We want a felling head for thinning young forest and clearing roadsides, hung from the crane of a harvester or forwarder. Handling these small trees one at a time doesn't pay. The driver has to be able to cut on the move, collect stem after stem upright in the head, and then lay the whole bunch down. Stems run from 50 to 230 mm at the cut, and a full bunch weighs up to 400 kg. It has to tip at least 85° to lay the bunch down and turn through at least 270°. We expect to build about 60 a year. It's a mid-priced working machine, so cost counts, but a head that stands still in the forest costs the owner more.

The crane tip takes a plate with four M16 bolts at 80 x 144 mm. The machine gives 170 bar and 140 l/min, with a return and a drain line, plus two small lines from the crane's own valve for turning the head. There's 24 V, CAN and a stop loop through the cab door and stop button. Keep the complete head, with everything below the crane tip, under 800 kg. Closed, and leaving aside the hoses, it mustn't be wider than 1,050 mm, or it won't get in between the trees we leave standing.

If someone opens the cab door, the cutting has to stop within 2 seconds and the bunch has to stay held. Expect mud, snow, stones and branches all day, so the electrics must meet IP65. The driver should be able to get at fuses and valves in the forest with hand tools, without lifting off the large covers.

**Design reasoning**

**What the brief comes down to**

The hard case is a 400 kg bunch, 3.9 kN, held upright while the next stem is cut. With its centre 4 m up and leaning 10°, it tries to topple with 400 x 9.81 x 4 x sin 10° = 2.7 kNm. Head and bunch together hang on the crane with (715 + 400) x 9.81 = 10.9 kN. I allow three times that, 33 kN, for jerks.

**Cutting without stopping**

A shear for 230 mm needs roughly 140 kN at a rule-of-thumb 0.6 kN per mm. That is a cylinder of just over 100 mm, and the head must stand still for every stroke. A saw bar also has to swing out and back for each stem. A disc that never stops cuts as the crane moves, so I take a disc with harvester chain round its rim, whose cutters are replaced as a chain.

The motor stands on the spindle inside the column. The housing flange is 250 mm across. With 4 mm of air and an 8 mm wall, the back of the stem pocket lies 137 mm from the spindle. I size for 260 mm so that root flare still passes: 137 + 260 = 397 mm, and the disc reaches 397.5 mm. It is 10 mm thick in a 15 mm kerf. It is cut from 450 HB wear plate, ground on both faces, grooved and balanced.

**Driving and stopping the saw**

At 140 l/min a 110 cm³ motor turns the disc directly at 1,200 rpm, using 132 l/min. The rim runs at 50 m/s, with no gears or belts. The torque is 17 MPa x 110 cm³ / 2π = 298 Nm, about 280 after losses. The spindle is 42CrMo4 on two 70 mm taper roller bearings, back to back.

The disc and chain have about 2.7 kg m² and store 21 kJ. A priority valve keeps 165 bar for the arms and tilt, and the disc runs on by its own energy while they move. Without current, a brake valve holds the motor's outlet at 210 bar. That gives 368 Nm and stops the disc in 2.7 x 126 / 368 = 0.9 s.

**Two pairs of arms on two posts**

One pair of arms would drop the bunch each time it opened. Two pairs take turns: the lower gathers, the upper holds. Separate posts would add two more pins with their seats, so both arms on a side share one 35 mm pin, carried at the box, at mid height and in the deck.

All four arms use the same 50/25 x 175 cylinder. It pushes 33 kN on a lever of 50 mm when shut and 112 mm at most, giving 1.65 to 3.7 kNm. At 0.26 m from the post a shut arm presses with about 6 kN. The fingers sit at least 0.57 m above the edge that the butts bear on, so toppling at a 10° lean asks at most 2.7 / 0.57 = 4.7 kN of the pair. If 210 bar meets the longest lever, the 60 x 11 mm arm tube sees 4.6 kNm, or 129 MPa in shear.

The gathering tines cross at different heights, and their tips enter slots in the column. Their inner edges then close to 45 mm from the back of the pocket. The upper arms end in sprung fingers that fold 120° to let a new stem in. When straight, the fingers' tails bear on the arm, so the springs carry none of the holding load.

**No floor in front of the pocket**

A plate over the disc would have to pass through the kerf, so there is none. The grip carries the bunch by friction. Two holding arms at 6 kN, with 0.3 on both sides of the bunch, give 7.2 kN against 3.9 kN. That is with the arms shut. A full bunch holds them open on a lever of about 100 mm, where they press with 33 x 0.1 / 0.26 = 12.7 kN each and grip with 15 kN; a threefold jerk asks 11.7 kN.

**Laying the bunch down**

A boxed bracket runs from the rotator down behind the hood to a 50 mm pin. An 80/40 x 250 cylinder inside it pulls the head upright with 64 kN. Upright, the bunch asks 3.9 kN x 0.6 m = 2.3 kNm and the head itself about 1.6 kNm. A 10° lean adds 2.7, which makes 6.6 kNm. The cylinder gives 64 x 0.123 = 7.9 kNm. A 63 mm bore with the same rod would give 3.9 kNm and fail. At the full 95° the cylinder is 677 mm long out of 680, and its lever has dropped to 105 mm, which leaves 6.7 kNm.

**Hanging and turning**

The rotator is bought: 60 kN, 2 kNm and ±150° on its own stops. Above it, two crossed 35 mm pins let the head hang plumb. A damper calms the sideways swing, and steel stops end it at 60°, where the damper still has about 2 mm of stroke.

**How it is made**

At 60 a year no casting pattern pays. The frame, arms, bracket and hanger are S355 plate and tube, laser-cut or sawn, bent where needed and welded; pin holes are reamed or bored after welding. Pins are induction-hardened 42CrMo4 in greased bronze bushes: turned ones in the arms, bracket and link, bought wrapped ones in the eyes of the cylinders and damper. The plate whose edge takes the butts is wear plate, and so is the skid pan under the disc, which is screwed on. The hood is 3 mm mild steel. The manifold is milled aluminium, because one block replaces many separate fittings.

**Oil, current and access**

The main hoses arch over from the crane, pass two blocks on the hose arm and hang in loops behind the head, so they follow both turning and tilting. Under the hood there is no room to bend a 19 mm hose, so 22 x 2 mm steel pipes go on from there. Their hoop stress is 17 x 18 / 4 = 77 MPa, and 95 MPa in the motor's outlet pipe when it brakes at 210 bar.

The stop loop feeds a relay, which cuts the current to every valve in the head when the loop opens. The saw is braked, and holding valves on the cylinders keep the arms shut. The fuse and relay sit in a gasketed box. A 200 x 200 mm hatch with four M6 screws opens just above it.

A directional valve must rise 82 mm to leave its block and has only 34 mm to the roof. So a second hatch, 230 x 136 mm and also held by four M6 screws, lies in the roof above the valves. With their coils they take 206 x 100 mm; the front row reaches up to 3 mm under the hatch's edge and is drawn back on its way out. Upright, the tilt bracket stands 37 mm above this hatch; with the head tipped and laid on the ground, the way is free.

**Assembly and service**

1. The spindle unit and motor enter through the open rear of the column. The disc, chain and skid pan follow from below.
2. The valve block, pipes, tilt cylinder and electrics go in.
3. The arms are set between their brackets and the post pins dropped from above; then come the arm cylinders.
4. The hood, tilt bracket with rotator, hanger and link complete it.

Each joint pin is held by one flag screw. The tilt cylinder's lower pin also needs the hood and the pipes beside it off before it can be drawn.

**Check against the brief**

- Stems to 230 mm: met; the layout cuts 260 mm.
- Stems from 50 mm: met by the tines, which close to 45 mm. The fingers' hold on a single thin stem is to be tested.
- 400 kg upright: the tilt has 7.9 kNm against 6.6 with a 10° lean. A threefold jerk asks 19.8 kNm, and its holding valve gives way at 79 x 0.123 = 9.7; how far the head then dips must be worked out with the larger cylinder. The friction grip is to be tested with jerks and with wet and icy bark.
- Tip 85° and turn 270°: met as travel, with 95° and 300°, but missed for laying down a tall full bunch, which the present cylinder lets fall before it is level.
- Under 800 kg: 715 kg estimated, to be weighed.
- Width 1,050 mm: met, 924 mm over the box with the arms shut; the hoses arch out further on the left, behind the head.
- Saw stopped in 2 s: 0.9 s worked out, to be tested along with the arms' hold.
- IP65: to be tested.
- Crane bolts and supply: met for the bolts, with four 17.5 mm holes at 80 x 144 mm, and for the flow, with 132 of 140 l/min. Hoses and saw valve may lose only 5 bar before the priority valve's 165; that loss is to be worked out, and the setting lowered if it is more.
- Access with hand tools: met for fuse and relay, through the side hatch and under the box's lid, and for changing a valve, through the roof hatch with the head tipped. The reach to the valves' hand overrides is to be tested.
- Cost: not costed; the parts must be priced for 60 a year.
- Little standstill: not shown; the life of the spindle bearings and the fatigue of the welds in arms and bracket must be worked out before release.

Three weak spots stay open. Butts that slip rest on the turning disc, and a whole bunch on it would drag with 3.9 x 0.3 x 0.27 = 0.32 kNm, enough to stall the saw; if the grip tests show slip, the finger faces need teeth. A full bunch whose centre lies more than about 2.1 m beyond the tilt pin cannot be held level in the air, as the tilt's holding valve gives way at 210 bar. With its centre 4 m up it lies 3.5 m beyond the pin, asks 13.7 kNm and would fall if stopped near level. At 210 bar a 100 mm bore with the same rod holds 139 x 0.105 = 14.5 kNm, only 6% more; before the bore is settled, the height of the centre must be measured on real full bunches and the fit in the bracket worked out. Held level, such a bunch also pulls on the fingers with 3.9 x 4 / 0.57 = 27 kN, and their holding valves give way at 2 x 12.7 x 210 / 170 = 31 kN; that hold is to be tested too. And the saw slows while arms or tilt take the oil: with none left, a cut at 280 Nm stops it in 2.7 x 126 / 280 = 1.2 s. If it stalls in trial cuts, the manifold's 3.2 mm throttles must be narrowed.

**Open points**

Not yet in the model that follows:

- the larger tilt cylinder: no release before it is in

design.py (build123d, millimetres) builds the pieces and their assembly, and ends with product, the parts list, where each made piece names the folder of its shop programs. Part 1 of 4:

FILE: design.py
"""Accumulating felling head with a chain-rimmed saw disc.

The cutting opening faces -y, the head's left side is +x, and the saw spindle is the z axis.
Heights count from the underside of the saw box. Plates are drawn flat, about their middle plane.
"""
import math

from build123d import *


SIDES = (1, -1)  # left, right
PLAY = 0.05  # off each pin
GRIP = 0.0015  # a bush's interference, as a part of its diameter; its bore closes in by as much
SLIP = 0.3  # on the cut hole for a boss that is welded in
FLOAT = 1  # end float of a joint between welded plates
LEAD_IN = 0.5  # chamfer at the mouth of a reamed hole
TOOLING_HOLE = 6.6  # for the screws that hold a plate on the gantry mill

# Saw disc and chain: 3/4 inch harvester chain with drive links 3.1 thick
# The disc is flat and thinner than the kerf, and nothing lies over or under it in front of the stem pocket
DISC_D, DISC_T, DISC_Z, DISC_RIM_R = 795, 10, 64, 374.5
CHAIN_PITCH, CHAIN_LINKS, CHAIN_GAUGE, STRAP_T, KERF = 19.05, 63, 3.1, 2.2, 15
GROOVE_W, BUMP_R, POCKET_R, POCKET_D = 3.3, 368.5, 363, 40  # the bumps stand between the pockets
HUB_D, HUB_T, SPIGOT_D, HUB_PCD, HUB_BOLTS = 190, 20, 100, 160, 8
SPIGOT_CHAMFER, WEDGE_WASHER = 1.5, (17, 25.4, 3.4)
TRIM_PCD, TRIM_HOLES = 670, 12  # they hold the rim flat while it is grooved, and are drilled larger to balance the disc

# Spindle unit: two tapered roller bearings 32014 X, back to back
BEARING_BORE, BEARING_D, BEARING_W, CUP_W = 70, 110, 25, 19
CUP_BORE, CUP_SHOULDER, CAGE_ROOM = (104.6, 93.6), 100, 6  # the cups bear on their backs; the cages stand out of their fronts
BEARING_Z, SEAT_GRIP = (119, 195), 0.02  # the backs of the two cones; their seat is m5, that of the cups M7
SEAL_BORE, SEAL_D, SEAL_W, SEAL_Z = 80, 115, 10, 103
LABYRINTH_D, LABYRINTH_Z, SPINDLE_TOP = 114, 99, 212
HOUSING_D, HOUSING_Z, PILOT_D, PILOT_Z = 150, 91, 192, 160
FLANGE_D, FLANGE_Z, FLANGE_PCD, FLANGE_BOLTS, GREASE_Z = 250, 200, 222, 8, 211
MOTOR_Z, MOTOR_H, MOTOR_D = 232, 200, 160
MOTOR_PILOT, MOTOR_PCD, MOTOR_SHAFT, MOTOR_SHAFT_L = 160, 200, 40, 85  # ISO 3019-2 flange
SPLINE_MODULE, SPLINE_TEETH, SPLINE_PLAY = 2, 18, 0.1  # DIN 5480 W40 x 2 x 18, greased; its play takes up the offset of the motor's pilots
SHAFT_BORE_Z, SPLINE_Z, RUN_OUT_D, RUN_OUT_W = 138, 156, 43, 12
THREAD_Z, NUT_PITCH, RELIEF_D, RELIEF_W = 193, 2, 67, 5
MOTOR_PORT_X, MOTOR_DRAIN_Y, PICKUP_Z, PICKUP_ANGLE = 40, 50, 290, 135

# Saw box: corners of the left half as x, y and inside radius
BOX_TOP, BOX_T, BOX_EDGE, SKIRT_T, HORN_Z = 180, 10, 8, 8, 105  # the edge radius is what the plate allows
BOX_X, BOX_REAR = 462, 480
STEM_D, POCKET = 260, ((60, -137), (115, -185))  # the largest stem is cut through when it meets the back of the pocket
SKIRT = ((190, -300, 16), (350, -425, 64), (BOX_X, -178, 16), (BOX_X, 268, 64), (250, BOX_REAR, 64))
SKID_Y, SKID_L, SKID_T, SKID_H = 35, 400, 8, 162
SHIM_T, SKID_HOLE, SKID_WASHER = 2, 14, (10.5, 25, 4)  # the pan is narrower than the box, and is shimmed to it
SKID_BOLT_Z, SKID_PITCH, SKID_SINK, SLOT_Z, SLOT = 140, 180, 22.4, 82, (170, 36)
BUTT_Z, BUTT_T, BUTT_RIB_X, BUTT_RIB_Y = 76, 8, 160, (-180, -15)
SEAT_RING_D, SEAT_RING_T, SEAT_SINK = 256, 20, 1  # the spindle's seat is faced and bored after welding
BOX_DRAINS = ((100, 190), (178, -100))

# Column
COLUMN_X, COLUMN_WING_Y, COLUMN_T, COLUMN_TOP = 200, -20, 8, 835
CHEEK_X, CHEEK_T = 130, 10  # inner face
BRACKET_T, MID_Z = 20, 480
BACK_Y, BACK_Z, BACK_T = 110, 760, 10
GUSSET_Y, GUSSET_TOE, GUSSET_T = (-45, 160), 440, 10
SHELF_Z, SHELF_T, SHELF_X, SHELF_REAR, SHELF_BEND_Y, SHELF_RISE = 620, 10, 305, 303, -80, 38
SHELF_LIP_Y, SHELF_LIP = 240, (100, 25)
TEETH, TOOTH_PITCH, TOOTH_H, TOOTH_START = 5, 26, 10, 72
LIFT_EYE = (272, -200)
BRIDGE_X, BRIDGE_W, BRIDGE_DRILL = 150, 10, 32  # a bridge spans each tine slot for the brake and is then drilled out
TINE_ROOM, TINE_SLOT, TINE_NOTCH_Y = 5, (32, -160), -95  # shut tines reach into the column: from so far along the pocket's flank to this y on the wing

# Posts, arms and fingers, as they stand on the left side
POST = (260, -260)
POST_PIN, POST_BOSS_D, POST_BOSS_H = 35, 70, 30
TUBE_D, TUBE_WALL, COLLAR_D = 60, 11, 72
ARM_T, FORK_GAP, CRANK_R, CRANK_END, SMALL_PIN = 12, 36, 112, 32, 25
CRANK_ROOT, CRANK_GAP, SADDLE_GAP = 41, (-148, -90), (-250, -90)
TINE_T, TINE_Z, TINE_STAGGER = 20, (210, 385), 38  # the right arm's tines lie higher, so that they cross
GATHER_Z, GATHER_CRANK, GATHER_WEB, GATHER_RANGE = 330, 15, 250, (-70, 35)  # height of the cylinder; headings; closed, open
HOLD_Z, HOLD_CRANK, HOLD_HEADING, HOLD_RANGE = 555, -11, 233, (-44, 61)
ELBOW_R, RING_GAP, FINGER_FOLD = 125, 233, 120
FINGER_PITCH, FINGER_FACE_H, FINGER_FACE_T, FINGER_BOSS_D, FINGER_BOSS_WALL = 160, 40, 8, 50, 10
FINGER_LINE = ((-85, 42), (22, 42), (108, -18), (167, -154))  # tail, two knees and tip, from the elbow
SLEEVE_D, SLEEVE_T, SLEEVE_OPEN = 82, 4, 166
SPRING_D, SPRING_WIRE, SPRING_WRAP, SPRING_PITCH, SPRING_LEGS, SPRING_HEADING = 62, 6, 9 * 360 + 150, 6.3, (30, 84), 212
SPRING_PRELOAD, SPRING_Z, ARBOR_D, ARBOR_HOLE, ARBOR_COLLAR = 45, 9, 48, 26, (62, 11)
NIPPLE_Z, NIPPLE_HEADING, TOP_NIPPLE_Z = 13, -50, 22  # from the end of the tube; each bush has its own nipple

# Bushes as bore, outside, length and flange; pin flags as head, arm, thickness and screw
FLANGE_T, GREASE_GROOVE = 3, (9, 3, 0.75)  # width of the groove outside and inside, and its depth
SMALL_BUSH, POST_BUSH, TILT_BUSH = (25, 32, 30, 44), (35, 42, 35, 56), (50, 58, 50, 76)
EYE_BUSH = {25: 28, 50: 55}  # wrapped bushes in the cylinders' eyes, ISO 3547
SMALL_FLAG, POST_FLAG, TILT_FLAG = (44, 45, 6, 10), (60, 55, 8, 10), (76, 62, 8, 12)
POST_FLAG_HEADING, ELBOW_FLAG_HEADING, EYE_FLAG_HEADING, ANCHOR_FLAG_HEADING, TILT_FLAG_HEADING = 118, 155, -72, 150, -70

# Arm cylinders, 50/25 x 175, all of one type; the ends of their stroke are the arms' stops
ANCHOR, ANCHOR_TUCK = (250, 152), 50
REAMER_WAY = 32  # in each shelf, over the lugs' holes
ARM_CYL_D, ARM_CYL_SHUT, ARM_CYL_STROKE, ARM_CYL_BARREL, ARM_CYL_EYE = 60, 335, 175, 290, 35
ARM_CYL_CAP, ARM_CYL_HEAD, CAP_PORT, ROD_PORT, VALVE_PORT = 52, 26, (60, 0, 36), (245, 0, 50), (100, 0, 40)
ARM_ROD, TILT_ROD, DAMPER_ROD = (25, 20, 1.5, 22, 44), (40, 33, 2, 33, 68), (22, 18, 1.5, 13, 53)  # rod, its thread, pitch and length, and the eye's neck

# Hood: side view of the roof as y, z
HOOD_X, HOOD_T, HOOD_CREASE_Y, HOOD_NOSE_X, HOOD_NOTCH_X, HOOD_SLOT_X = 300, 3, -71, 196, 220, 145
ROOF = ((300, SHELF_Z), (300, 800), (125, 995), (-65, 995), (-175, 875))
HINGE, HINGE_X, EAR_T, HINGE_LUG_T = (-220, 900), 166, 6, 10
HOOD_SCREW, HOOD_TAB, HOOD_SETBACK = (282, 282), 30, 8
HATCH_AT, HATCH, HATCH_LAP, WELD_NUT_PILOT = (80, 778), 200, 24, 8  # in the right side, over the junction box
ROOF_HATCH_Y, ROOF_HATCH = 16, (230, 136)  # over the valves, and clear of the roof's front bend

# Tilt, as y, z
TILT, TILT_PIN, TILT_RANGE = (330, 555), 50, 95
TILT_LOW, TILT_HIGH = (205, 664), (196, 1097)  # the cylinder's pins, as thick as the tilt pin because they span the whole width
TILT_CYL_D, TILT_CYL_SHUT, TILT_CYL_STROKE, TILT_CYL_BARREL, TILT_CYL_EYE = 95, 430, 250, 360, 50  # 80/40 x 250
TILT_CYL_BORE, TILT_CYL_CAP, TILT_CYL_HEAD, TILT_PORT = 80, 57, 40, (70, 63, 18)
TILT_BOSS_D, TILT_TUBE_L, TILT_TUBE_WALL, EYE_BOSS_D, BOSS_OUT_X = 80, 224, 12, 70, 155
LEG_X, LEG_T, LEG_FRONT, LEG_REAR, BEAM_Z, BEAM_TOP = 110, 12, 145, 400, 1035, 1140
NOSE_Y, SEAT_REAR, SEAT_T = 40, 158, 20
SLOPE_Y, SLOPE, LEG_BACK_T, LEG_BACK_Z, LEG_KNEE = 232, 52, 10, 640, 110
BUFFER_X, BUFFER_Z, BUFFER_D = 76, 798, 40

# Hose arm and its blocks, as y, z
FOOT, FOOT_T, FOOT_BOLT_X, FOOT_BOLT_AT = (5, 125), 10, 82, (25, 100)  # along the slope
ARM_X, ARM_SIDE_T, ARM_ROOF_T, STAY_D, STAY_WALL = 49, 10, 4, 20, 3
ARM_ROOF, ARM_STAY = ((440, 1190), (375, 1215), (300, 1150)), (405, 1165)
RETURN_BLOCK = ((480, 1100), (543, 1100), (600, 1140), (600, 1190), (480, 1190))
RETURN_IN_Z, RETURN_X, DRAIN_X, RETURN_BOLTS = 1165, 22, -24, ((497, 1118), (497, 1172))
PRESSURE_BLOCK = ((520, 1133), (580, 1175), (580, 1240), (545, 1280), (490, 1275), (455, 1200))
PRESSURE_W, PRESSURE_SINK, PRESSURE_IN_Z, PRESSURE_BOLTS = 75, 9, 1215, ((530, 1258), (476, 1200), (562, 1184))
TIP_RELIEF = (12, 3)
CLIP_R, CLIP_Z, CLIP_HEADING, COLUMN_CLIP = 20, 7.5, -60, (116, 640)  # two clips hold the control cable

# Rotator and hanger
ROTATOR_Y, ROTATOR_D, ROTATOR_H, ROTATOR_TOP, ROTATOR_FLANGE_T, ROTATOR_PCD, ROTATOR_RANGE = 55, 200, 258, 1440, 30, 173, 150
ROTATOR_PORT, ROTATOR_FLAT, ROTATOR_PLUG_Z = (30, 104, 45), (91, 20, 36), 20  # the flats as distance, heading and foot
VANE_D, VANE_Z = (110, 150), (85, 165)  # vane and abutment are the rotator's stops
HANGER_T, HANGER_Z, LINK_L, LINK_W, LINK_T, LUG_T, SWING = 25, 1560, 330, 76, 10, 15, 60
LINK_TUBE_D, LINK_TUBE_WALL, LINK_FOOT_R, LINK_EYE_R, LINK_HEAD = 56, 8, 44, 35, (50, 345)
LINK_WEB_X, LINK_WEB_T, STOP_X, STOP_T = 22, 8, 95, 20  # two webs box the link, and its edges land on the swing stops
DAMPER_X, DAMPER_TOP_X, DAMPER_Y, DAMPER_CAP, DAMPER_BARREL, DAMPER_SHUT, DAMPER_STROKE = 105, 190, -75, 26, 220, 274, 172
DAMPER_HEADS = (22, 48)
STUD_D, STUD_SCREW = 40, (12, 20)
CROSS_L, CRANE_EAR_T, CRANE_H, HANGER_GUSSET_X = 104, 20, 75, 122

# ISO 228 ports as thread, pitch, thread depth, tap drill and passage, and their fittings as hexagon, sleeve and length
G34, G38, G14 = (26.44, 1.814, 16, 24.5, 19), (16.66, 1.337, 13, 15.25, 12), (13.16, 1.337, 13, 11.8, 10)
M16 = (16, 1.5, 13, 14.5, 13)  # panel thread of the control cable's connector
FITTING = {G34: (32, 34, 75), G38: (22, 22, 55), G14: (19, 18, 45), M16: (22, 22, 55)}
ELBOW_H = {G34: 36, G38: 26, G14: 24}
BULKHEAD_X, BULKHEAD_Y, BULKHEAD_STUB = (245, 195), 245, 36
NUT_END_L, NUT_END_SEAT, UNION_STUB, BULKHEAD_NUT, UNION_NUT = 55, 16, 31, (41, 8), (22, 6)  # a lock nut holds each bulkhead fitting, and the hose's own nut draws only on its seat
UNION, UNION_X, UNION_LEAN, UNION_T = (305, 405), (190, 230), 33, 6
GUARD_START, GUARD_HEADING, GUARD_D, GUARD_TURN = (286, 976, 835), 45, 115, 50
GUARD_RUN = ((-38, 175, 190), (58, 0, 700), (84, 90, 0))  # rise, straight, radius of the bend that follows
LOOP_RISE, LOOP_R, LOOP_NEAR = 600, (540, 300), 130  # the hoses arch over to the crane's tip, near the rotator's axis, and swing round with the head

# Steel pipes 22 x 2 with cutting ring fittings ISO 8434-1 22L, where there is no room to bend a DN19 hose
PIPE_D, PIPE_WALL, PIPE_R, PIPE_STRAIGHT, PIPE_LEAN = 22, 2, 45, 45, 15
PIPE_THREAD, PIPE_SOCKET, PIPE_NUT, PIPE_ELBOW_L = (30, 2, 14), 8, (36, 22), 35

# Manifold with screw-in cartridge valves in two rows
MANIFOLD, MANIFOLD_Y, MANIFOLD_Z, ROW_Y = (256, 132, 140), -5, 690, 28
STATION_X, SAW_X = (-84, -30, 24), 78  # rear row: gathering, accumulating, tilt; saw. The priority valve stands in front of the saw valve
CHECK_X, BRAKE_X, SAW_PORT_X = -3, -57, (45, -86)  # front row; under it, the ports to and from the motor
A_DEPTH, P_DEPTH, B_DEPTH, FEED_DEPTH, T_DEPTH, GALLERY_D, CROSS_D, THROTTLE_D = 27, 48, 68, 84, 116, 11, 17, 3.2
CAVITY = ((27, 16), (25, 35), (23, 55), (21, 75), (19, 85))  # four-way, M27 x 2
SAW_CAVITY = ((33, 18), (31, 60), (27, 72), (19, 93))  # two-way, M33 x 2
RING_SEAT, RING_ANGLE, CONE_ANGLE, CONE_LAND = 2.4, 15, 30, 0.2  # O-ring seat as ISO 7789, so much wider than the thread; a cone leads into each sealing bore
MANIFOLD_BOLT, MANIFOLD_SINK, LEDGE, TWIN_X, PLUG_Z = (116, 54), 60, (25, 25), 11, 65

# Electrics on the right shelf
CASE, CASE_AT, CASE_WALL, CASE_FLOOR, CASE_SCREW = (130, 120, 66), (-220, 78), 6, 10, (57, 52)
CASE_FOOT, FOOT_SCREW, LID_THREAD, GLAND_Z = (14, 6), (55, 67), (5, 14), 50  # the glands are in the walls, over the plugs, and the lid comes off alone
LID_T, GASKET_T, GASKET_SEATED, BOARD_THREAD = 4, 1.5, 1.25, (3, 6)
BOARD, BOARD_R, BOARD_T, BOARD_SCREW, SPACER_H, SOCKET_H = (100, 90), 4, 1.6, (45, 40), 6, 9
MAIN_GLANDS, VALVE_GLANDS = ((24, 28), (-18, 28)), tuple((x, -30) for x in (33, 11, -11, -33))
PLC, PLC_AT, PLC_SCREW, PLC_PLUGS = (120, 110, 35), (-225, 210), (52, 47), tuple((x, 22) for x in (36, 12, -12, -36))
LEVEL_AT, LEVEL_SCREW = (-248, -40), 24

# Worked out from the sizes above
BOX_UNDER = BOX_TOP - BOX_T
SEAT_Z = BOX_TOP - SEAT_SINK
DISC_TOP = DISC_Z + DISC_T / 2
SPLINE_BORE = SPLINE_MODULE * SPLINE_TEETH
SPRING_COILS = SPRING_WRAP / 360
CHEEK_OUT = CHEEK_X + CHEEK_T
COLUMN_Y = POCKET[1][1]
DECK_TOP = COLUMN_TOP + BRACKET_T
FORK = (FORK_GAP + ARM_T) / 2  # from a cylinder's axis to the middle of each plate of its forks
GATHER_TUBE = (BOX_TOP + FLANGE_T, MID_Z - FLANGE_T - FLOAT)
HOLD_TUBE = (MID_Z + BRACKET_T + FLANGE_T, COLUMN_TOP - FLANGE_T - FLOAT)
LEG_IN = LEG_X - LEG_T
FINGER_IN = FINGER_PITCH - ARM_T
FINGER_OUT = RING_GAP - FLOAT - 2 * FLANGE_T
FINGER_BOSS_L = (FINGER_OUT - FINGER_IN) / 2
LUG_Y = LINK_W / 2 + FLANGE_T + FLOAT
OUTER_LUG_Y = DAMPER_Y - FORK
CRANE_X = CROSS_L / 2 + FLANGE_T + FLOAT
CHAIN_CHORD = CHAIN_PITCH / 2 / math.tan(math.pi / (2 * CHAIN_LINKS))
PIN_LENGTH = {"post": DECK_TOP + POST_FLAG[2] - BOX_UNDER + POST_BOSS_H, "elbow": RING_GAP + 2 * ARM_T + SMALL_FLAG[2],
              "cylinder": FORK_GAP + 2 * ARM_T + SMALL_FLAG[2], "tilt": 2 * BOSS_OUT_X + TILT_FLAG[2],
              "eye": 2 * LEG_X + TILT_FLAG[2], "hanger": 2 * (LUG_Y + LUG_T) + POST_FLAG[2], "crane": 2 * (CRANE_X + CRANE_EAR_T) + POST_FLAG[2]}
PAD_T = BOSS_OUT_X - CHEEK_OUT
CLEAR = {3: 3.4, 5: 5.5, 6: 6.6, 8: 9, 10: 11, 12: 13.5, 16: 17.5}
SINK_D = 15  # counterbore for M8
HEXAGON = {6: (10, 4), 8: (13, 5.3), 10: (16, 6.4), 12: (18, 7.5), 16: (24, 10)}
SOCKET = {5: (8.5, 4), 8: (13, 6), 10: (16, 8), 12: (18, 10), 16: (24, 14)}
UP = (Align.CENTER, Align.CENTER, Align.MIN)
DOWN = (Align.CENTER, Align.CENTER, Align.MAX)


# ---------------------------------------------------------------- sketching aids

def polar(r, angle, about=(0, 0)):
    return about[0] + r * math.cos(math.radians(angle)), about[1] + r * math.sin(math.radians(angle))


def heading(a, b):
    return math.degrees(math.atan2(b[1] - a[1], b[0] - a[0]))


def four(x, y):
    return [(sx * x, sy * y) for sx in SIDES for sy in SIDES]


def both_sides(*corners):
    """The corners of a left half, and then their mirror image."""
    return [*corners, *((-c[0], *c[1:]) for c in reversed(corners))]


def on_slope(along, out=0):
    """A point (y, z) on the sloping back of the tilt bracket."""
    return polar(out, 90 - SLOPE, polar(along, -SLOPE, (SLOPE_Y, BEAM_TOP)))


def rounded(*corners):
    """A face from its corners: (x, y) or (x, y, radius)."""
    with BuildSketch() as face:
        Polygon(*[c[:2] for c in corners], align=None)
        for x, y, radius in (c for c in corners if len(c) > 2):
            fillet(face.vertices().sort_by_distance((x, y, 0))[0], radius)
    return face.sketch


def outward(a, b):
    """The heading of the normal of the line that runs anticlockwise from one circle (x, y, radius) to the next."""
    return heading(a, b) - math.degrees(math.acos((a[2] - b[2]) / math.dist(a[:2], b[:2])))


def belt(*wheels):
    """A face whose edge runs anticlockwise round circles (x, y, radius); a negative radius is a hollow, 0 a corner."""
    spans = [(polar(a[2], outward(a, b), a), polar(b[2], outward(a, b), b)) for a, b in zip(wheels, wheels[1:] + wheels[:1])]
    with BuildSketch() as face:
        with BuildLine():
            for (start, end), (then, _) in zip(spans, spans[1:] + spans[:1]):
                straight = Line(start, end)
                if math.dist(end, then) > 1e-6:
                    TangentArc(end, then, tangent=straight % 1)
        make_face()
    return face.sketch


def wedge(r, start, end):
    """The sector of a circle between two headings."""
    with BuildSketch() as face:
        with BuildLine():
            Polyline(polar(r, end), (0, 0), polar(r, start))
            CenterArc((0, 0), r, start, end - start)
        make_face()
    return face.sketch


def bent(path, t, radius):
    """The section of bent sheet. The metal lies left of the path; a corner may name its own inside radius."""
    lefts = [Vector(*polar(1, heading(a, b) + 90)) for a, b in zip(path, path[1:])]
    face, back = [], []
    for corner, n0, n1 in zip(path, lefts[:1] + lefts, lefts + lefts[-1:]):
        behind = Vector(*corner[:2]) + (n0 + n1) * (t / (1 + n0.dot(n1)))
        r, turn = corner[2] if len(corner) > 2 else radius, n0.cross(n1).Z
        radii = ((), ()) if abs(turn) < 1e-9 else ((r + t,), (r,)) if turn > 0 else ((r,), (r + t,))
        face.append((*corner[:2], *radii[0]))
        back.append((behind.X, behind.Y, *radii[1]))
    return rounded(*face, *reversed(back))


def holes(d, *centres):
    with Locations(*centres):
        Circle(d / 2, mode=Mode.SUBTRACT)


def lead_in(part, *sizes):
    chamfer([e for e in part.edges().filter_by(GeomType.CIRCLE) if e.is_closed and round(2 * e.radius, 2) in sizes], LEAD_IN)


def bore(at, out, *steps):
    """A stepped hole in a face whose normal is out: (diameter, depth) for each step."""
    with Locations(Plane(at, z_dir=out)):
        for d, depth in steps:
            Cylinder(d / 2, depth, align=DOWN, mode=Mode.SUBTRACT)


def tapped(d, depth):
    """The steps of a blind tapped hole."""
    pitch = {3: 0.5, 5: 0.8, 12: 1.75}[d]
    return (d, depth), (d - pitch, depth + 3 * pitch)


def port(size, depth):
    """The steps of a threaded port and its passage."""
    return (size[0], size[2]), (size[3], size[2] + 5), (size[4], depth)


def turned(*outline, mode=Mode.ADD):
    """A body of revolution about z from its outline: (diameter, z)."""
    with BuildSketch(Plane.XZ) as section:
        Polygon(*[(d / 2, z) for d, z in outline], align=None)
    revolve(section.sketch.faces(), Axis.Z, mode=mode)


def hexagon(across, z0, z1, mode=Mode.ADD):
    with BuildSketch(Plane.XY.offset(z0)) as section:
        RegularPolygon(across / 2, 6, major_radius=False)
    extrude(section.sketch, z1 - z0, mode=mode)


def rod_along_x(d, x0, x1, y=0, z=0, mode=Mode.ADD):
    with Locations((x0, y, z)):
        Cylinder(d / 2, x1 - x0, rotation=(0, 90, 0), align=UP, mode=mode)


# ---------------------------------------------------------------- saw box

def make_box_top():
    edge = [(*POCKET[0], 12), (*POCKET[1], 40), *((x, y, r + SKIRT_T) for x, y, r in SKIRT)]
    with BuildPart() as part:
        with BuildSketch():
            add(rounded(*both_sides(*edge)))
        extrude(amount=BOX_T / 2, both=True)
        fillet(part.faces().sort_by(Axis.Z)[-1].edges(), BOX_EDGE)
        with Locations((0, 0, BOX_T / 2)):
            CounterBoreHole(PILOT_D / 2, FLANGE_D / 2 + 1, SEAT_SINK)
        with Locations(*both_sides(*BOX_DRAINS)):
            Hole(TOOLING_HOLE / 2)
        with PolarLocations(FLANGE_PCD / 2, FLANGE_BOLTS, 180 / FLANGE_BOLTS):
            Hole(CLEAR[12] / 2)
        with Locations(*both_sides(POST)):
            Hole(POST_PIN / 2)
        lead_in(part, POST_PIN)
    return part.part


def make_left_skirt():
    start = polar(25, heading(POCKET[1], SKIRT[0]), POCKET[1])
    facet = Plane((*SKIRT[2][:2], 0), x_dir=polar(1, heading(SKIRT[1], SKIRT[2])), z_dir=polar(1, heading(SKIRT[1], SKIRT[2]) - 90))
    with BuildPart() as part:
        with BuildSketch():
            add(bent([start, *SKIRT, (0, BOX_REAR)], SKIRT_T, 16))
        extrude(amount=BOX_UNDER)
        with BuildSketch(facet):  # the horn stands clear of the disc
            add(rounded((-8, 0), (-64, HORN_Z, 30), (-400, HORN_Z), (-400, 0)))
        extrude(amount=-330, mode=Mode.SUBTRACT)
        with BuildSketch(Plane.YZ.offset(BOX_X)):
            with Locations((SKID_Y, SLOT_Z)):
                SlotOverall(*SLOT)
        extrude(amount=-SKIRT_T, mode=Mode.SUBTRACT)
        with Locations(Plane((BOX_X, SKID_Y, SKID_BOLT_Z), x_dir=(0, 1, 0), z_dir=(1, 0, 0))):
            with GridLocations(SKID_PITCH, 0, 3, 1):
                CounterSinkHole(CLEAR[10] / 2, SKID_SINK / 2, SKIRT_T, 90)
    return part.part


def make_right_skirt():
    with BuildPart() as part:
        add(mirror(make_left_skirt(), Plane.YZ, mode=Mode.PRIVATE))
    return part.part


def make_skid_pan():
    """Guards the disc from below and lines the side walls; it is open at the rear for the chips, and notched for the stump."""
    x, front = BOX_X - SKIRT_T - SHIM_T, SKID_Y - SKID_L / 2
    notch = POCKET[0][0] + (front - POCKET[0][1]) / math.tan(math.radians(heading(*POCKET)))
    with BuildPart() as part:
        with BuildSketch(Plane.XZ.offset(-SKID_Y)):
            add(bent([(-x, SKID_H), (-x, 0), (x, 0), (x, SKID_H)], SKID_T, 3 * SKID_T))
        extrude(amount=SKID_L / 2, both=True)
        with BuildSketch():
            add(rounded(*both_sides((notch, front), (*POCKET[0], 12))))
        extrude(amount=SKID_T, mode=Mode.SUBTRACT)
        with BuildSketch(Plane.YZ):
            with Locations((SKID_Y, SLOT_Z)):
                SlotOverall(*SLOT)
            with Locations((SKID_Y, SKID_BOLT_Z)), GridLocations(SKID_PITCH, 0, 3, 1):
                Circle(SKID_HOLE / 2)
        extrude(amount=x, both=True, mode=Mode.SUBTRACT)
    return part.part


def make_skid_shim():
    """The fitter takes none, one or two to a side, as pan and box have come out."""
    with BuildPart() as part:
        with BuildSketch():
            RectangleRounded(SKID_L, 2 * (SKID_H - SKID_BOLT_Z), 3)
            with GridLocations(SKID_PITCH, 0, 3, 1):
                Circle(SKID_HOLE / 2, mode=Mode.SUBTRACT)
        extrude(amount=SHIM_T / 2, both=True)
    return part.part


def make_butt_plate():
    """The butts bear on its front edge, which keeps them off the hub."""
    side = BUTT_RIB_X + 20
    with BuildPart() as part:
        with BuildSketch():
            add(rounded(*both_sides((*POCKET[0], 12), (*POCKET[1], 40), (side, COLUMN_Y, 10), (side, 0))))
            Circle(HUB_D / 2 + 5, mode=Mode.SUBTRACT)
        extrude(amount=BUTT_T / 2, both=True)
    return part.part


def make_butt_rib():
    front, rear = BUTT_RIB_Y
    with BuildPart() as part:
        with BuildSketch():
            Polygon((front, BUTT_Z + BUTT_T), (rear, BUTT_Z + BUTT_T), (rear + 50, BOX_UNDER), (front, BOX_UNDER), align=None)
        extrude(amount=SKIRT_T / 2, both=True)
    return part.part


def make_seat_ring():
    with BuildPart() as part:
        with BuildSketch():
            Circle(SEAT_RING_D / 2)
            Circle(PILOT_D / 2 + 2, mode=Mode.SUBTRACT)
            with PolarLocations(FLANGE_PCD / 2, FLANGE_BOLTS, 180 / FLANGE_BOLTS):
                Circle(12 / 2, mode=Mode.SUBTRACT)
        extrude(amount=SEAT_RING_T / 2, both=True)
    return part.part


def boss(d, hole, length):
    """A plain boss that is bored in line after welding, with a lead-in at each end."""
    with BuildPart() as part:
        turned((hole + 4 * LEAD_IN, 0), (d, 0), (d, length), (hole + 4 * LEAD_IN, length), (hole, length - 2 * LEAD_IN), (hole, 2 * LEAD_IN))
    return part.part


def make_post_boss():
    return boss(POST_BOSS_D, POST_PIN, POST_BOSS_H)


def gusset(length):
    high = GATHER_Z - FORK - ARM_T / 2 - BOX_TOP
    with BuildPart() as part:
        with BuildSketch():
            add(rounded((0, 0), (length, 0), (length, 4), (length - 30, 28, 10), (14, 45, 70), (14, high), (0, high)))
        extrude(amount=GUSSET_T / 2, both=True)
    return part.part


def make_front_gusset():
    return gusset(GUSSET_TOE - COLUMN_X)


def make_rear_gusset():
    return gusset(GUSSET_TOE - CHEEK_OUT)


# ---------------------------------------------------------------- column

def tine_levels(side):
    """The undersides of that side's tines."""
    return [z + TINE_STAGGER * (side < 0) for z in TINE_Z]


def make_column_front():
    half, high = (*POCKET, (COLUMN_X, COLUMN_Y), (COLUMN_X, COLUMN_WING_Y)), TINE_T + 2 * TINE_ROOM
    normal = heading(*POCKET) + 90
    flank = polar(TINE_SLOT[0], heading(*POCKET), POCKET[0])
    slot = (polar(-COLUMN_T, normal, flank), polar(2 * COLUMN_T, normal, flank), (COLUMN_X - 2 * COLUMN_T, TINE_SLOT[1]), (COLUMN_X + 1, TINE_SLOT[1]),
            (COLUMN_X + 1, COLUMN_Y - 1), (flank[0], COLUMN_Y - 1))
    with BuildPart() as part:
        with BuildSketch():
            add(bent([(-x, y) for x, y in reversed(half)] + list(half), COLUMN_T, 12))
        extrude(amount=COLUMN_TOP - BOX_TOP)
        for s in SIDES:  # round-ended slots for the tips of the other side's tines
            for z in tine_levels(-s):
                middle = z + TINE_T / 2 - BOX_TOP
                with BuildSketch(Plane.XY.offset(middle)):
                    Polygon(*[(s * x, y) for x, y in slot[::-s]], align=None)
                extrude(amount=high / 2, both=True, mode=Mode.SUBTRACT)
                bore((s * slot[0][0], slot[0][1], middle), (-s * polar(1, normal)[0], -polar(1, normal)[1], 0), (high, 3 * COLUMN_T))
                bore((s * COLUMN_X, TINE_SLOT[1], middle), (s, 0, 0), (high, COLUMN_T))
                bore((s * BRIDGE_X, COLUMN_Y, middle), (0, -1, 0), (BRIDGE_DRILL, COLUMN_T))
    return part.part


def make_cheek():
    front, rear = COLUMN_Y + COLUMN_T, BOX_REAR - 15
    with BuildPart() as part:
        with BuildSketch():
            add(rounded((front, BOX_TOP), (rear, BOX_TOP), (rear, 345, 60), (395, 440, 60), (395, 595, 65), (250, 715, 60),
                        (135, 760, 40), (135, COLUMN_TOP, 10), (front, COLUMN_TOP)))
            for y0, y1, z0, z1, r in ((180, 290, 205, 300, 42), (5, 195, 372, 515, 30), (-58, 58, 690, 810, 20)):  # service and hose windows
                with Locations(((y0 + y1) / 2, (z0 + z1) / 2)):
                    RectangleRounded(y1 - y0, z1 - z0, r, mode=Mode.SUBTRACT)
            with Locations(*[(front, z + (TINE_T + TINE_STAGGER) / 2) for z in TINE_Z]):  # room for the tines' tips
                RectangleRounded(2 * (TINE_NOTCH_Y - front), TINE_T + TINE_STAGGER + 2 * TINE_ROOM, 12, mode=Mode.SUBTRACT)
            holes(TILT_BOSS_D + SLIP, TILT, TILT_LOW)
            holes(10, COLUMN_CLIP)
        extrude(amount=CHEEK_T / 2, both=True)
    return part.part


def make_tilt_boss():
    return boss(TILT_BOSS_D, TILT_PIN, BOSS_OUT_X - TILT_TUBE_L / 2 - FLANGE_T - FLOAT)


def make_anchor_boss():
    return boss(TILT_BOSS_D, TILT_PIN, BOSS_OUT_X - TILT_CYL_EYE / 2 - FLOAT)


def make_tilt_flag_pad():
    with BuildPart() as part:
        Cylinder(TILT_FLAG[3] + 2, PAD_T, align=UP)
        Hole(TILT_FLAG[3] / 2)
    return part.part


def make_column_back():
    with BuildPart() as part:
        with BuildSketch():
            with Locations((0, (BACK_Z + COLUMN_TOP) / 2)):
                Rectangle(2 * CHEEK_X, COLUMN_TOP - BACK_Z)
            holes(10, *both_sides((BUFFER_X, BUFFER_Z)))
        extrude(amount=BACK_T / 2, both=True)
    return part.part


def make_ledge():
    with BuildPart() as part:
        Box(LEDGE[0], MANIFOLD[1], LEDGE[1], align=(Align.MAX, Align.CENTER, Align.MAX))
        with Locations(*[(MANIFOLD_BOLT[0] - CHEEK_X, s * MANIFOLD_BOLT[1]) for s in SIDES]):
            Hole(8 / 2)
    return part.part


def make_deck():
    """Carries the tops of the posts; its teeth are the upper stem rest."""
    post, eye = (*POST, 48), (*LIFT_EYE, 28)
    way = heading(POCKET[0], POST) - math.degrees(math.asin(post[2] / math.dist(POCKET[0], POST)))
    with BuildPart() as part:
        with BuildSketch():
            add(belt((0, POCKET[0][1], 0), (*POCKET[0], 0), post, eye, (COLUMN_X + 5, -170, 0), (COLUMN_X + 5, -110, 0), (0, -110, 0)))
            with Locations(*[Location(polar(TOOTH_START + (k + 0.5) * TOOTH_PITCH, way, POCKET[0]), way) for k in range(TEETH)]):
                Polygon((-TOOTH_PITCH / 2 + 2, 0), (-1, -TOOTH_H), (1, -TOOTH_H), (TOOTH_PITCH / 2 - 2, 0), (0, 5), align=None)
            holes(POST_PIN, POST)
            holes(28, LIFT_EYE)
            holes(POST_FLAG[3], polar(POST_FLAG[1], POST_FLAG_HEADING, POST))
            mirror(about=Plane.YZ)
        extrude(amount=BRACKET_T / 2, both=True)
        lead_in(part, POST_PIN)
    return part.part


def make_mid_bracket():
    with BuildPart() as part:
        with BuildSketch():
            add(belt((130, COLUMN_Y, 0), (130, COLUMN_Y - 15, 0), (*POST, 45), (COLUMN_X + 8, -78, 0), (COLUMN_X, -78, 0)))
            add(rounded((100, COLUMN_Y), (COLUMN_X, COLUMN_Y, 12 + COLUMN_T), (COLUMN_X, COLUMN_WING_Y), (100, COLUMN_WING_Y)), mode=Mode.SUBTRACT)
            holes(POST_PIN, POST)
        extrude(amount=BRACKET_T / 2, both=True)
        lead_in(part, POST_PIN)
    return part.part


def make_anchor_lug():
    """Its rib runs forward behind the cylinder and in between cheek and wing, which take the cylinder's push in their own planes."""
    root, wing, edge = CHEEK_OUT - ANCHOR[0], COLUMN_X - COLUMN_T - ANCHOR[0], COLUMN_WING_Y - ANCHOR[1]
    with BuildPart() as part:
        with BuildSketch():
            add(belt((root, edge - ANCHOR_TUCK, 0), (wing, edge - ANCHOR_TUCK, 0), (wing, edge + 5, 0), (-30, -46, -12), (0, 0, CRANK_END), (root, 42, 0)))
            holes(SMALL_PIN, (0, 0))
            holes(SMALL_FLAG[3], (-SMALL_FLAG[1], 0))
        extrude(amount=ARM_T / 2, both=True)
        lead_in(part, SMALL_PIN)
    return part.part


def shelf(*drilled):
    """The left shelf under the hood, with holes (diameter, x, y); its front rises along the hood's facet."""
    ramp, rim, root = 105, 12, COLUMN_X + 14
    slope = Plane((0, SHELF_BEND_Y, SHELF_Z), x_dir=(1, 0, 0), z_dir=(0, *polar(1, 90 - SHELF_RISE)))
    with BuildPart() as part:
        with BuildSketch(Plane.YZ.offset(CHEEK_OUT)):
            add(bent([(SHELF_REAR, SHELF_Z), (SHELF_BEND_Y, SHELF_Z), polar(ramp, 180 - SHELF_RISE, (SHELF_BEND_Y, SHELF_Z))], SHELF_T, 15))
        extrude(amount=SHELF_X - CHEEK_OUT)
        with BuildSketch():  # round the wing of the column, and the corner of the hood
            Polygon((CHEEK_OUT, COLUMN_WING_Y), (CHEEK_OUT, -200), (COLUMN_X, -200), (COLUMN_X, COLUMN_WING_Y), align=None)
            Polygon((SHELF_X, SHELF_BEND_Y + 7 + rim), (SHELF_X - rim, SHELF_BEND_Y + 7), (SHELF_X - rim, -200), (SHELF_X, -200), align=None)
            for d, x, y in ((CLEAR[10], *HOOD_SCREW), (REAMER_WAY, *ANCHOR), *drilled):
                with Locations((x, y)):
                    Circle(d / 2)
        extrude(amount=2 * SHELF_Z, mode=Mode.SUBTRACT)
        with BuildSketch(slope):
            Polygon((SHELF_X - rim, -7), (root, -ramp), (SHELF_X, -ramp), align=None)
        extrude(amount=-SHELF_T, mode=Mode.SUBTRACT)
    return part.part


def make_left_shelf():
    return shelf(*[(PIPE_THREAD[0] + 1, x, BULKHEAD_Y) for x in BULKHEAD_X])


def shelf_screws():
    """Where the junction box, the controller and the inclinometer are screwed to the right shelf."""
    return ([(CASE_AT[0] + x, CASE_AT[1] + y) for x, y in four(*FOOT_SCREW)], [(PLC_AT[0] + x, PLC_AT[1] + y) for x, y in four(*PLC_SCREW)],
            [(LEVEL_AT[0] + s * LEVEL_SCREW, LEVEL_AT[1]) for s in SIDES])


def make_right_shelf():
    case, plc, level = shelf_screws()
    left = shelf(*[(5, -x, y) for x, y in case + plc + level])
    with BuildPart() as part:
        add(mirror(left, Plane.YZ, mode=Mode.PRIVATE))
    return part.part


def make_shelf_lip():
    with BuildPart() as part:
        with BuildSketch():
            Rectangle(*SHELF_LIP, align=(Align.CENTER, Align.MAX))
        extrude(amount=SHELF_T / 2, both=True)
    return part.part


def make_union_bracket():
    with BuildPart() as part:
        with BuildSketch():
            add(belt((CHEEK_OUT, -25, 0), (UNION_X[1], 0, 22), (CHEEK_OUT, 25, 0)))
            holes(17, *[(x, 0) for x in UNION_X])
        extrude(amount=UNION_T / 2, both=True)
    return part.part


def make_hinge_lug():
    with BuildPart() as part:
        with BuildSketch():
            add(belt((HINGE[0] - 12, DECK_TOP, 0), (HINGE[0] + 45, DECK_TOP, 0), (*HINGE, 21)))
            holes(CLEAR[12], HINGE)
        extrude(amount=HINGE_LUG_T / 2, both=True)
    return part.part


# ---------------------------------------------------------------- hood

def on_hood_front(y):
    """The height of the roof's front slope."""
    return ROOF[3][1] + (y - ROOF[3][0]) * math.tan(math.radians(heading(ROOF[4], ROOF[3])))


def make_hood_roof():
    inside, rise = HOOD_X - HOOD_T, heading(ROOF[4], ROOF[3])
    slope = Plane((0, *ROOF[3]), x_dir=(1, 0, 0), z_dir=(0, *polar(1, rise + 90)))
    start, long = -6.5, math.dist(ROOF[3], ROOF[4])
    with BuildPart() as part:
        with BuildSketch(Plane.YZ):
            add(bent(ROOF, HOOD_T, HOOD_T))
        extrude(amount=inside, both=True)
        with BuildSketch(slope):  # the corners follow the facets
            for s in SIDES:
                Polygon((s * inside, start), (s * (inside - (long + start) * math.cos(math.radians(rise))), -long), (s * inside, -long), align=None)
            back, mouth = [(x, (y + HOOD_SETBACK - ROOF[3][0]) / math.cos(math.radians(rise))) for x, y in POCKET]
            add(rounded(*both_sides(mouth, (*back, 12))))  # the front edge stands back from the stem pocket
        extrude(amount=-HOOD_T, mode=Mode.SUBTRACT)
        with BuildSketch():  # the tilt bracket swings in this slot
            with Locations((0, ROOF[2][0] - 15)):
                RectangleRounded(2 * HOOD_SLOT_X, 400, 10, align=(Align.CENTER, Align.MIN))
        extrude(amount=BEAM_TOP, mode=Mode.SUBTRACT)
        with BuildSketch(Plane.XY.offset(ROOF[2][1])), Locations((0, ROOF_HATCH_Y)):
            RectangleRounded(*ROOF_HATCH, 20)
            with Locations(*hatch_screws(*ROOF_HATCH)):
                Circle(WELD_NUT_PILOT / 2)
        extrude(amount=-HOOD_T, mode=Mode.SUBTRACT)
    return part.part


def make_left_hood_side():
    nose, notch = (HOOD_X - HOOD_NOSE_X) * math.sqrt(2), (HOOD_X - HOOD_NOTCH_X) * math.sqrt(2)
    facet = Plane((HOOD_X, HOOD_CREASE_Y, 0), x_dir=(1, 1, 0), z_dir=(1, -1, 0))
    flat, top, low = HOOD_CREASE_Y + 3, on_hood_front(HOOD_CREASE_Y + 3), ROOF[4][1]
    with BuildPart() as part:
        with BuildSketch(Plane.XY.offset(SHELF_Z)):
            add(bent([polar(nose, 225, (HOOD_X, HOOD_CREASE_Y)), (HOOD_X, HOOD_CREASE_Y), (HOOD_X, ROOF[0][0])], HOOD_T, HOOD_T))
        extrude(amount=ROOF[3][1] - SHELF_Z)
        with BuildSketch(Plane.YZ):  # the side follows the roof
            Polygon(ROOF[1], (ROOF[1][0], ROOF[2][1]), ROOF[2], align=None)
            Polygon(ROOF[3], (-200, ROOF[3][1]), (-200, top), (flat, top), align=None)
        extrude(amount=HOOD_X, mode=Mode.SUBTRACT)
        with BuildSketch(facet):  # the facet follows the roof, the deck and the shelf
            Polygon((-3, top), (-nose, top), (-nose, low + 3), align=None)
            Polygon((-3, SHELF_Z), (-notch, SHELF_Z + 62), (-notch, low - 5), (-nose, low - 5), (-nose, SHELF_Z), align=None)
        extrude(amount=-HOOD_T, mode=Mode.SUBTRACT)
    return part.part


def hatch_screws(wide=HATCH, high=HATCH):
    return four((wide + HATCH_LAP) / 2, high / 2 - HATCH_LAP)


def make_right_hood_side():
    left = make_left_hood_side()
    with BuildPart() as part:
        add(mirror(left, Plane.YZ, mode=Mode.PRIVATE))
        with BuildSketch(Plane.YZ.offset(-HOOD_X)), Locations(HATCH_AT):
            RectangleRounded(HATCH, HATCH, 20)
            with Locations(*hatch_screws()):
                Circle(WELD_NUT_PILOT / 2)
        extrude(amount=HOOD_T, mode=Mode.SUBTRACT)
    return part.part


def hatch(wide, high):
    """The cover of an opening of that size."""
    with BuildPart() as part:
        with BuildSketch():
            RectangleRounded(wide + 2 * HATCH_LAP, high + HATCH_LAP, 20)
            holes(CLEAR[6], *hatch_screws(wide, high))
        extrude(amount=HOOD_T / 2, both=True)
    return part.part


def make_service_hatch():
    """Fuse, relay, controller and the valves' hand overrides are reached through it, whatever the tilt."""
    return hatch(HATCH, HATCH)


def make_roof_hatch():
    """The valves are drawn out through it with the head tipped."""
    return hatch(*ROOF_HATCH)


def make_hood_ear():
    prop = (-170, 952)  # eye for the service prop
    with BuildPart() as part:
        with BuildSketch():
            add(belt((*HINGE, 20), (-166, on_hood_front(-166), 0), (-85, on_hood_front(-85), 0), (*prop, 16)))
            holes(CLEAR[12], HINGE)
            holes(12, prop)
        extrude(amount=EAR_T / 2, both=True)
    return part.part


def make_hood_tab():
    with BuildPart() as part:
        with BuildSketch():
            RectangleRounded(HOOD_TAB, HOOD_TAB, 3)
            holes(10, (0, 0))
        extrude(amount=SHELF_T / 2, both=True)
    return part.part


# ---------------------------------------------------------------- saw

def make_saw_disc():
    with BuildPart() as part:
        Cylinder(DISC_RIM_R, DISC_T)
        with Locations((0, 0, DISC_T / 2)):
            CounterSinkHole(SPIGOT_D / 2, SPIGOT_D / 2 + SPIGOT_CHAMFER, counter_sink_angle=90)
        with BuildSketch():  # the groove, with one pocket and one bump to each drive link
            Circle(DISC_D / 2)
            Circle(BUMP_R, mode=Mode.SUBTRACT)
            with PolarLocations(POCKET_R + POCKET_D / 2, CHAIN_LINKS):
                Circle(POCKET_D / 2)
        extrude(amount=GROOVE_W / 2, both=True, mode=Mode.SUBTRACT)
        with PolarLocations(HUB_PCD / 2, HUB_BOLTS):
            Hole(CLEAR[16] / 2)
        with PolarLocations(TRIM_PCD / 2, TRIM_HOLES):
            Hole(TOOLING_HOLE / 2)
    return part.part


def tie_straps(hand):
    """A pair of tie straps on their two rivets, about x = 0; hand 1 or -1 makes one of them a cutter."""
    gauge, tip = CHAIN_GAUGE / 2, DISC_D / 2 - CHAIN_CHORD
    with BuildPart() as part:
        with BuildSketch(Plane.XY.offset(gauge + 0.1), Plane.XY.offset(-gauge - STRAP_T)):
            RectangleRounded(13.6, CHAIN_PITCH + 13.6, 5)
        extrude(amount=STRAP_T - 0.1)
        with GridLocations(0, CHAIN_PITCH, 1, 2):
            Cylinder(4, CHAIN_GAUGE + 2 * STRAP_T + 2)
        if hand:
            with BuildSketch(Plane.XY.offset(hand * (gauge + 0.1))):  # side plate and depth gauge
                Polygon((5, -11), (tip - 2, -15), (tip, 1), (8.5, -2), (8.5, 6), (tip - 1.5, 8), (tip - 1.5, 12), (5, 11), align=None)
            extrude(amount=hand * (STRAP_T - 0.1))
            with BuildSketch(Plane.XY.offset(-hand)):  # top plate, ground to a chisel edge
                Polygon((tip - 4.5, -13), (tip - 2, -15), (tip, 1), (tip - 3, -2), align=None)
            extrude(amount=hand * (KERF / 2 + 1))
    return part.part


def make_saw_chain():
    """Left and right cutters take turns with plain straps; the last plain pair joins the loop."""
    half, step = CHAIN_PITCH / 2, 360 / CHAIN_LINKS
    straps = {hand: tie_straps(hand) for hand in (1, 0, -1)}
    hands = [(1, 0, -1, 0)[k % 4] for k in range(CHAIN_LINKS - 1)] + [0]
    with BuildPart() as link:
        with BuildSketch():
            add(belt((0, -half, 7), (0, half, 7), (-13.5, 0, 4)))
        extrude(amount=CHAIN_GAUGE / 2, both=True)
    with BuildPart() as part:
        add([*(Rot(0, 0, k * step) * Pos(CHAIN_CHORD, 0) * link.part for k in range(CHAIN_LINKS)),
             *(Rot(0, 0, (k + 0.5) * step) * Pos(CHAIN_CHORD, 0) * straps[hand] for k, hand in enumerate(hands))], clean=False)
    return part.part


def spline(play=0):
    """The corners of the spline's teeth; their involute flanks are drawn straight"""
    mean, step = (SPLINE_BORE + MOTOR_SHAFT) / 4, 360 / SPLINE_TEETH
    flank = [(r, math.pi * mean / (2 * SPLINE_TEETH) + (mean - r) * math.tan(math.radians(30)) - play) for r in (SPLINE_BORE / 2 - 2 * play, MOTOR_SHAFT / 2 - 2 * play)]
    tooth = [*((r, -half) for r, half in flank), *reversed(flank)]
    return [polar(math.hypot(*corner), heading((0, 0), corner) + k * step) for k in range(SPLINE_TEETH) for corner in tooth]


def make_spindle():
    top, seat = DISC_TOP + HUB_T, BEARING_BORE + SEAT_GRIP
    with BuildPart() as part:
        turned((0, DISC_TOP - 9), (SPIGOT_D - 2, DISC_TOP - 9), (SPIGOT_D - PLAY, DISC_TOP - 8), (SPIGOT_D - PLAY, DISC_TOP - 1), (SPIGOT_D + 2, DISC_TOP),
               (HUB_D, DISC_TOP), (HUB_D, top), (LABYRINTH_D + 3, top), (LABYRINTH_D, top + 1.5), (LABYRINTH_D, LABYRINTH_Z),
               (SEAL_BORE + 2, LABYRINTH_Z), (SEAL_BORE, LABYRINTH_Z + 1), (SEAL_BORE, BEARING_Z[0] - 2), (SEAL_BORE - 1.5, BEARING_Z[0]),
               (seat + 2, BEARING_Z[0]), (seat, BEARING_Z[0] + 1), (seat, THREAD_Z - RELIEF_W), (RELIEF_D, THREAD_Z - RELIEF_W), (RELIEF_D, THREAD_Z), (BEARING_BORE, THREAD_Z),
               (BEARING_BORE, SPINDLE_TOP - 1.5), (BEARING_BORE - 3, SPINDLE_TOP),
               (MOTOR_SHAFT + 2, SPINDLE_TOP), (SPLINE_BORE, SPINDLE_TOP - 3), (SPLINE_BORE, SPLINE_Z), (RUN_OUT_D, SPLINE_Z),
               (RUN_OUT_D, SPLINE_Z - RUN_OUT_W), (SPLINE_BORE, SPLINE_Z - RUN_OUT_W), (SPLINE_BORE, SHAFT_BORE_Z), (0, SHAFT_BORE_Z))
        with BuildSketch(Plane.XY.offset(SPLINE_Z)):
            Polygon(*spline(), align=None)
        extrude(amount=SPINDLE_TOP - SPLINE_Z, mode=Mode.SUBTRACT)
        with PolarLocations(HUB_PCD / 2, HUB_BOLTS):
            Hole(16 / 2)
    return part.part


def make_bearing_housing():
    """The spindle nut draws both cups against the shoulder between them."""
    low, high, seal = BEARING_Z[0] + BEARING_W, BEARING_Z[1] - BEARING_W, SEAL_Z + SEAL_W
    pilot, seat = PILOT_D - 2 * PLAY, BEARING_D - SEAT_GRIP
    with BuildPart() as part:
        turned((LABYRINTH_D + 2, HOUSING_Z), (HOUSING_D - 4, HOUSING_Z), (HOUSING_D, HOUSING_Z + 2), (HOUSING_D, PILOT_Z), (pilot - 2, PILOT_Z), (pilot, PILOT_Z + 1),
               (pilot, SEAT_Z), (FLANGE_D, SEAT_Z), (FLANGE_D, FLANGE_Z), (BEARING_D + 2, FLANGE_Z), (seat, FLANGE_Z - 1), (seat, high), (CUP_SHOULDER, high),
               (CUP_SHOULDER, low), (seat, low), (seat, seal + 1), (BEARING_D + 1, seal), (SEAL_D, seal), (SEAL_D, SEAL_Z), (LABYRINTH_D + 2, SEAL_Z - 1.5))
        with PolarLocations(FLANGE_PCD / 2, FLANGE_BOLTS, 180 / FLANGE_BOLTS):
            Hole(CLEAR[12] / 2)
    return part.part


def make_motor_flange():
    end, spigot = BEARING_Z[1] - BEARING_W + CUP_W + CAGE_ROOM, BEARING_D - PLAY
    with BuildPart() as part:
        turned((CUP_SHOULDER, end), (spigot - 2, end), (spigot, end + 1), (spigot, FLANGE_Z), (FLANGE_D, FLANGE_Z), (FLANGE_D, MOTOR_Z),
               (MOTOR_PILOT + 2, MOTOR_Z), (MOTOR_PILOT, MOTOR_Z - 1), (MOTOR_PILOT, MOTOR_Z - 10), (CUP_SHOULDER, MOTOR_Z - 10))
        with PolarLocations(FLANGE_PCD / 2, FLANGE_BOLTS, 180 / FLANGE_BOLTS):
            Hole(CLEAR[12] / 2)
        with PolarLocations(MOTOR_PCD / 2, 4, 45):
            Hole(16 / 2)
        bore((0, FLANGE_D / 2, GREASE_Z), (0, 1, 0), (10, 8), (9, FLANGE_D / 2))  # grease for the bearings
    return part.part

def make_bearing_cone():
    """Cone, rollers and cage as one."""
    large, small = (d - PLAY for d in CUP_BORE)
    with BuildPart() as part:
        turned((BEARING_BORE, 1.5), (BEARING_BORE + 3, 0), (92, 0), (92, 2), (large - 1, 2), (large, BEARING_W - CUP_W), (small, BEARING_W), (BEARING_BORE, BEARING_W))
    return part.part


def make_bearing_cup():
    with BuildPart() as part:
        turned((CUP_BORE[0], BEARING_W - CUP_W), (BEARING_D, BEARING_W - CUP_W), (BEARING_D, BEARING_W), (CUP_BORE[1], BEARING_W))
    return part.part


def make_shaft_seal():
    with BuildPart() as part:
        turned((SEAL_BORE + 3, 0), (SEAL_D, 0), (SEAL_D, SEAL_W), (SEAL_D - 4, SEAL_W), (SEAL_D - 4, 2), (SEAL_BORE + 6, 2), (SEAL_BORE + 5, 8), (SEAL_BORE, 8), (SEAL_BORE, 7))
    return part.part


def make_locknut():
    with BuildPart() as part:
        turned((BEARING_BORE, 0), (83, 0), (92, 2.5), (92, 14), (BEARING_BORE, 14))
        with PolarLocations(46, 4):
            Box(7, 8, 30, mode=Mode.SUBTRACT)
    return part.part


def make_motor_case():
    """Axial piston motor, with its ports in the end block."""
    with BuildPart() as part:
        with BuildSketch():
            RectangleRounded(180, 180, 19)
            with PolarLocations(MOTOR_PCD / 2, 4, 45):
                Circle(CLEAR[16] / 2, mode=Mode.SUBTRACT)
        extrude(amount=20)
        turned((0, -9), (MOTOR_PILOT - 2, -9), (MOTOR_PILOT - PLAY, -8), (MOTOR_PILOT - PLAY, 10), (MOTOR_D, 10), (MOTOR_D, 120), (MOTOR_D - 20, 145), (0, 145))
        with BuildSketch(Plane.XY.offset(145)):
            RectangleRounded(136, 136, 30)
        extrude(amount=MOTOR_H - 145)
        bore((0, 0, -9), (0, 0, -1), (MOTOR_SHAFT, 40))
        bore((0, 0, 130), (0, 0, 1), (110, 100))
        for s in SIDES:
            bore((s * MOTOR_PORT_X, 0, MOTOR_H), (0, 0, 1), *port(G34, 40))
        bore((0, MOTOR_DRAIN_Y, MOTOR_H), (0, 0, 1), *port(G38, 30))
        bore((*polar(MOTOR_D / 2, PICKUP_ANGLE), PICKUP_Z - MOTOR_Z), (*polar(1, PICKUP_ANGLE), 0), (22, 1), (12, 26))
    return part.part


def make_motor_shaft():
    """Shaft and cylinder barrel as one."""
    shoulder = SPINDLE_TOP + 3 - MOTOR_Z
    with BuildPart() as part:
        with BuildSketch(Plane.XY.offset(shoulder)):
            Polygon(*spline(SPLINE_PLAY), align=None)
        extrude(amount=-MOTOR_SHAFT_L - shoulder)
        turned((MOTOR_SHAFT - 5, -MOTOR_SHAFT_L), (MOTOR_SHAFT + 1, -MOTOR_SHAFT_L), (MOTOR_SHAFT + 1, 3 - MOTOR_SHAFT_L), mode=Mode.SUBTRACT)
        turned((0, shoulder), (MOTOR_SHAFT - PLAY, shoulder), (MOTOR_SHAFT - PLAY, 30.1), (106, 30.1), (106, 129.9), (0, 129.9))
    return part.part


# ---------------------------------------------------------------- arms and fingers

def bushed_tube(d, wall, length, bush, *grease, point=0.3):
    """A tube with a seat for a bush in each end, and grease holes (height, size, toward +x or -x); point is the slope of the seats' floors."""
    seat, deep, hole = bush[1], bush[2] + 2, d - 2 * wall
    ends = [(seat + 2 * LEAD_IN, 0), (seat, LEAD_IN)]
    if 2 * deep < length - 5:
        ends += [(seat, deep), (hole, deep + point * (seat - hole))]
    with BuildPart() as part:
        turned((d, length), (d, 0), *ends, *[(e, length - z) for e, z in reversed(ends)])
        for z, size, side in grease:
            bore((side * d / 2, 0, z), (side, 0, 0), (size, wall + 2))
    return part.part


def make_gathering_tube():
    length = GATHER_TUBE[1] - GATHER_TUBE[0]
    return bushed_tube(TUBE_D, TUBE_WALL, length, POST_BUSH, (length - NIPPLE_Z, 6, 1), (NIPPLE_Z, 6, 1))


def make_accumulating_tube():
    length = HOLD_TUBE[1] - HOLD_TUBE[0]
    return bushed_tube(TUBE_D, TUBE_WALL, length, POST_BUSH, (NIPPLE_Z, 5, 1), (length - TOP_NIPPLE_Z, 6, -1))


def make_lower_collar():
    with BuildPart() as part:
        Cylinder(COLLAR_D / 2, HOLD_Z - FORK - ARM_T / 2 - HOLD_TUBE[0], align=UP)
        Hole((TUBE_D + SLIP) / 2)
        bore((COLLAR_D / 2, 0, NIPPLE_Z), (1, 0, 0), (6, 10))
    return part.part


def make_upper_collar():
    with BuildPart() as part:
        Cylinder(COLLAR_D / 2, 2 * FORK, align=UP)
        Hole((TUBE_D + SLIP) / 2)
        bore((-COLLAR_D / 2, 0, 2 * FORK + FLOAT - TOP_NIPPLE_Z), (-1, 0, 0), (6, 10))
    return part.part


def make_tine():
    """When it is shut, its straight inner edge lies across the mouth of the stem pocket."""
    root, sweep, knee, turn, throat, hook = 44, 235, -140, -120, (-216, -322), 145
    centre = (root - sweep, knee)
    tip, heel = polar(sweep - 6, turn, centre), outward((0, 0, root), (*throat, 0))
    with BuildPart() as part:
        with BuildSketch():
            with BuildLine():
                Line((root, 0), (root, knee))
                CenterArc(centre, sweep, 0, turn)
                Line(polar(sweep, turn, centre), tip)
                FilletPolyline(tip, throat, polar(root, heel), radius=hook)
                CenterArc((0, 0), root, 0, heel % 360)
            make_face()
            holes(TUBE_D + SLIP, (0, 0))
        extrude(amount=TINE_T / 2, both=True)
    return part.part


def make_tine_web():
    """The tips of the other arm's tines pass its waist."""
    high, root = TINE_Z[1] - TINE_Z[0] - TINE_T, TUBE_D / 2
    foot, waist, head = 135, 48, 110
    with BuildPart() as part:
        with BuildSketch():
            add(rounded((root, 0), (foot, 0), (foot, 3), (waist, 14, 12), (waist, high - 12, 8), (head, high - 3), (head, high), (root, high)))
        extrude(amount=ARM_T / 2, both=True)
    return part.part


def crank(gap):
    with BuildPart() as part:
        with BuildSketch():
            add(belt((0, 0, CRANK_ROOT), (CRANK_R, 0, CRANK_END)))
            add(wedge(2 * CRANK_ROOT, *gap), mode=Mode.SUBTRACT)
            holes(TUBE_D + SLIP, (0, 0))
            holes(SMALL_PIN, (CRANK_R, 0))
            holes(SMALL_FLAG[3], (CRANK_R - SMALL_FLAG[1], 0))
        extrude(amount=ARM_T / 2, both=True)
        lead_in(part, SMALL_PIN)
    return part.part


def make_crank():
    """Its root wraps the tube, but for a gap where the arm's web stands."""
    return crank(CRANK_GAP)


def make_saddle_crank():
    """It leaves the tube bare where the folded finger meets it."""
    return crank(SADDLE_GAP)
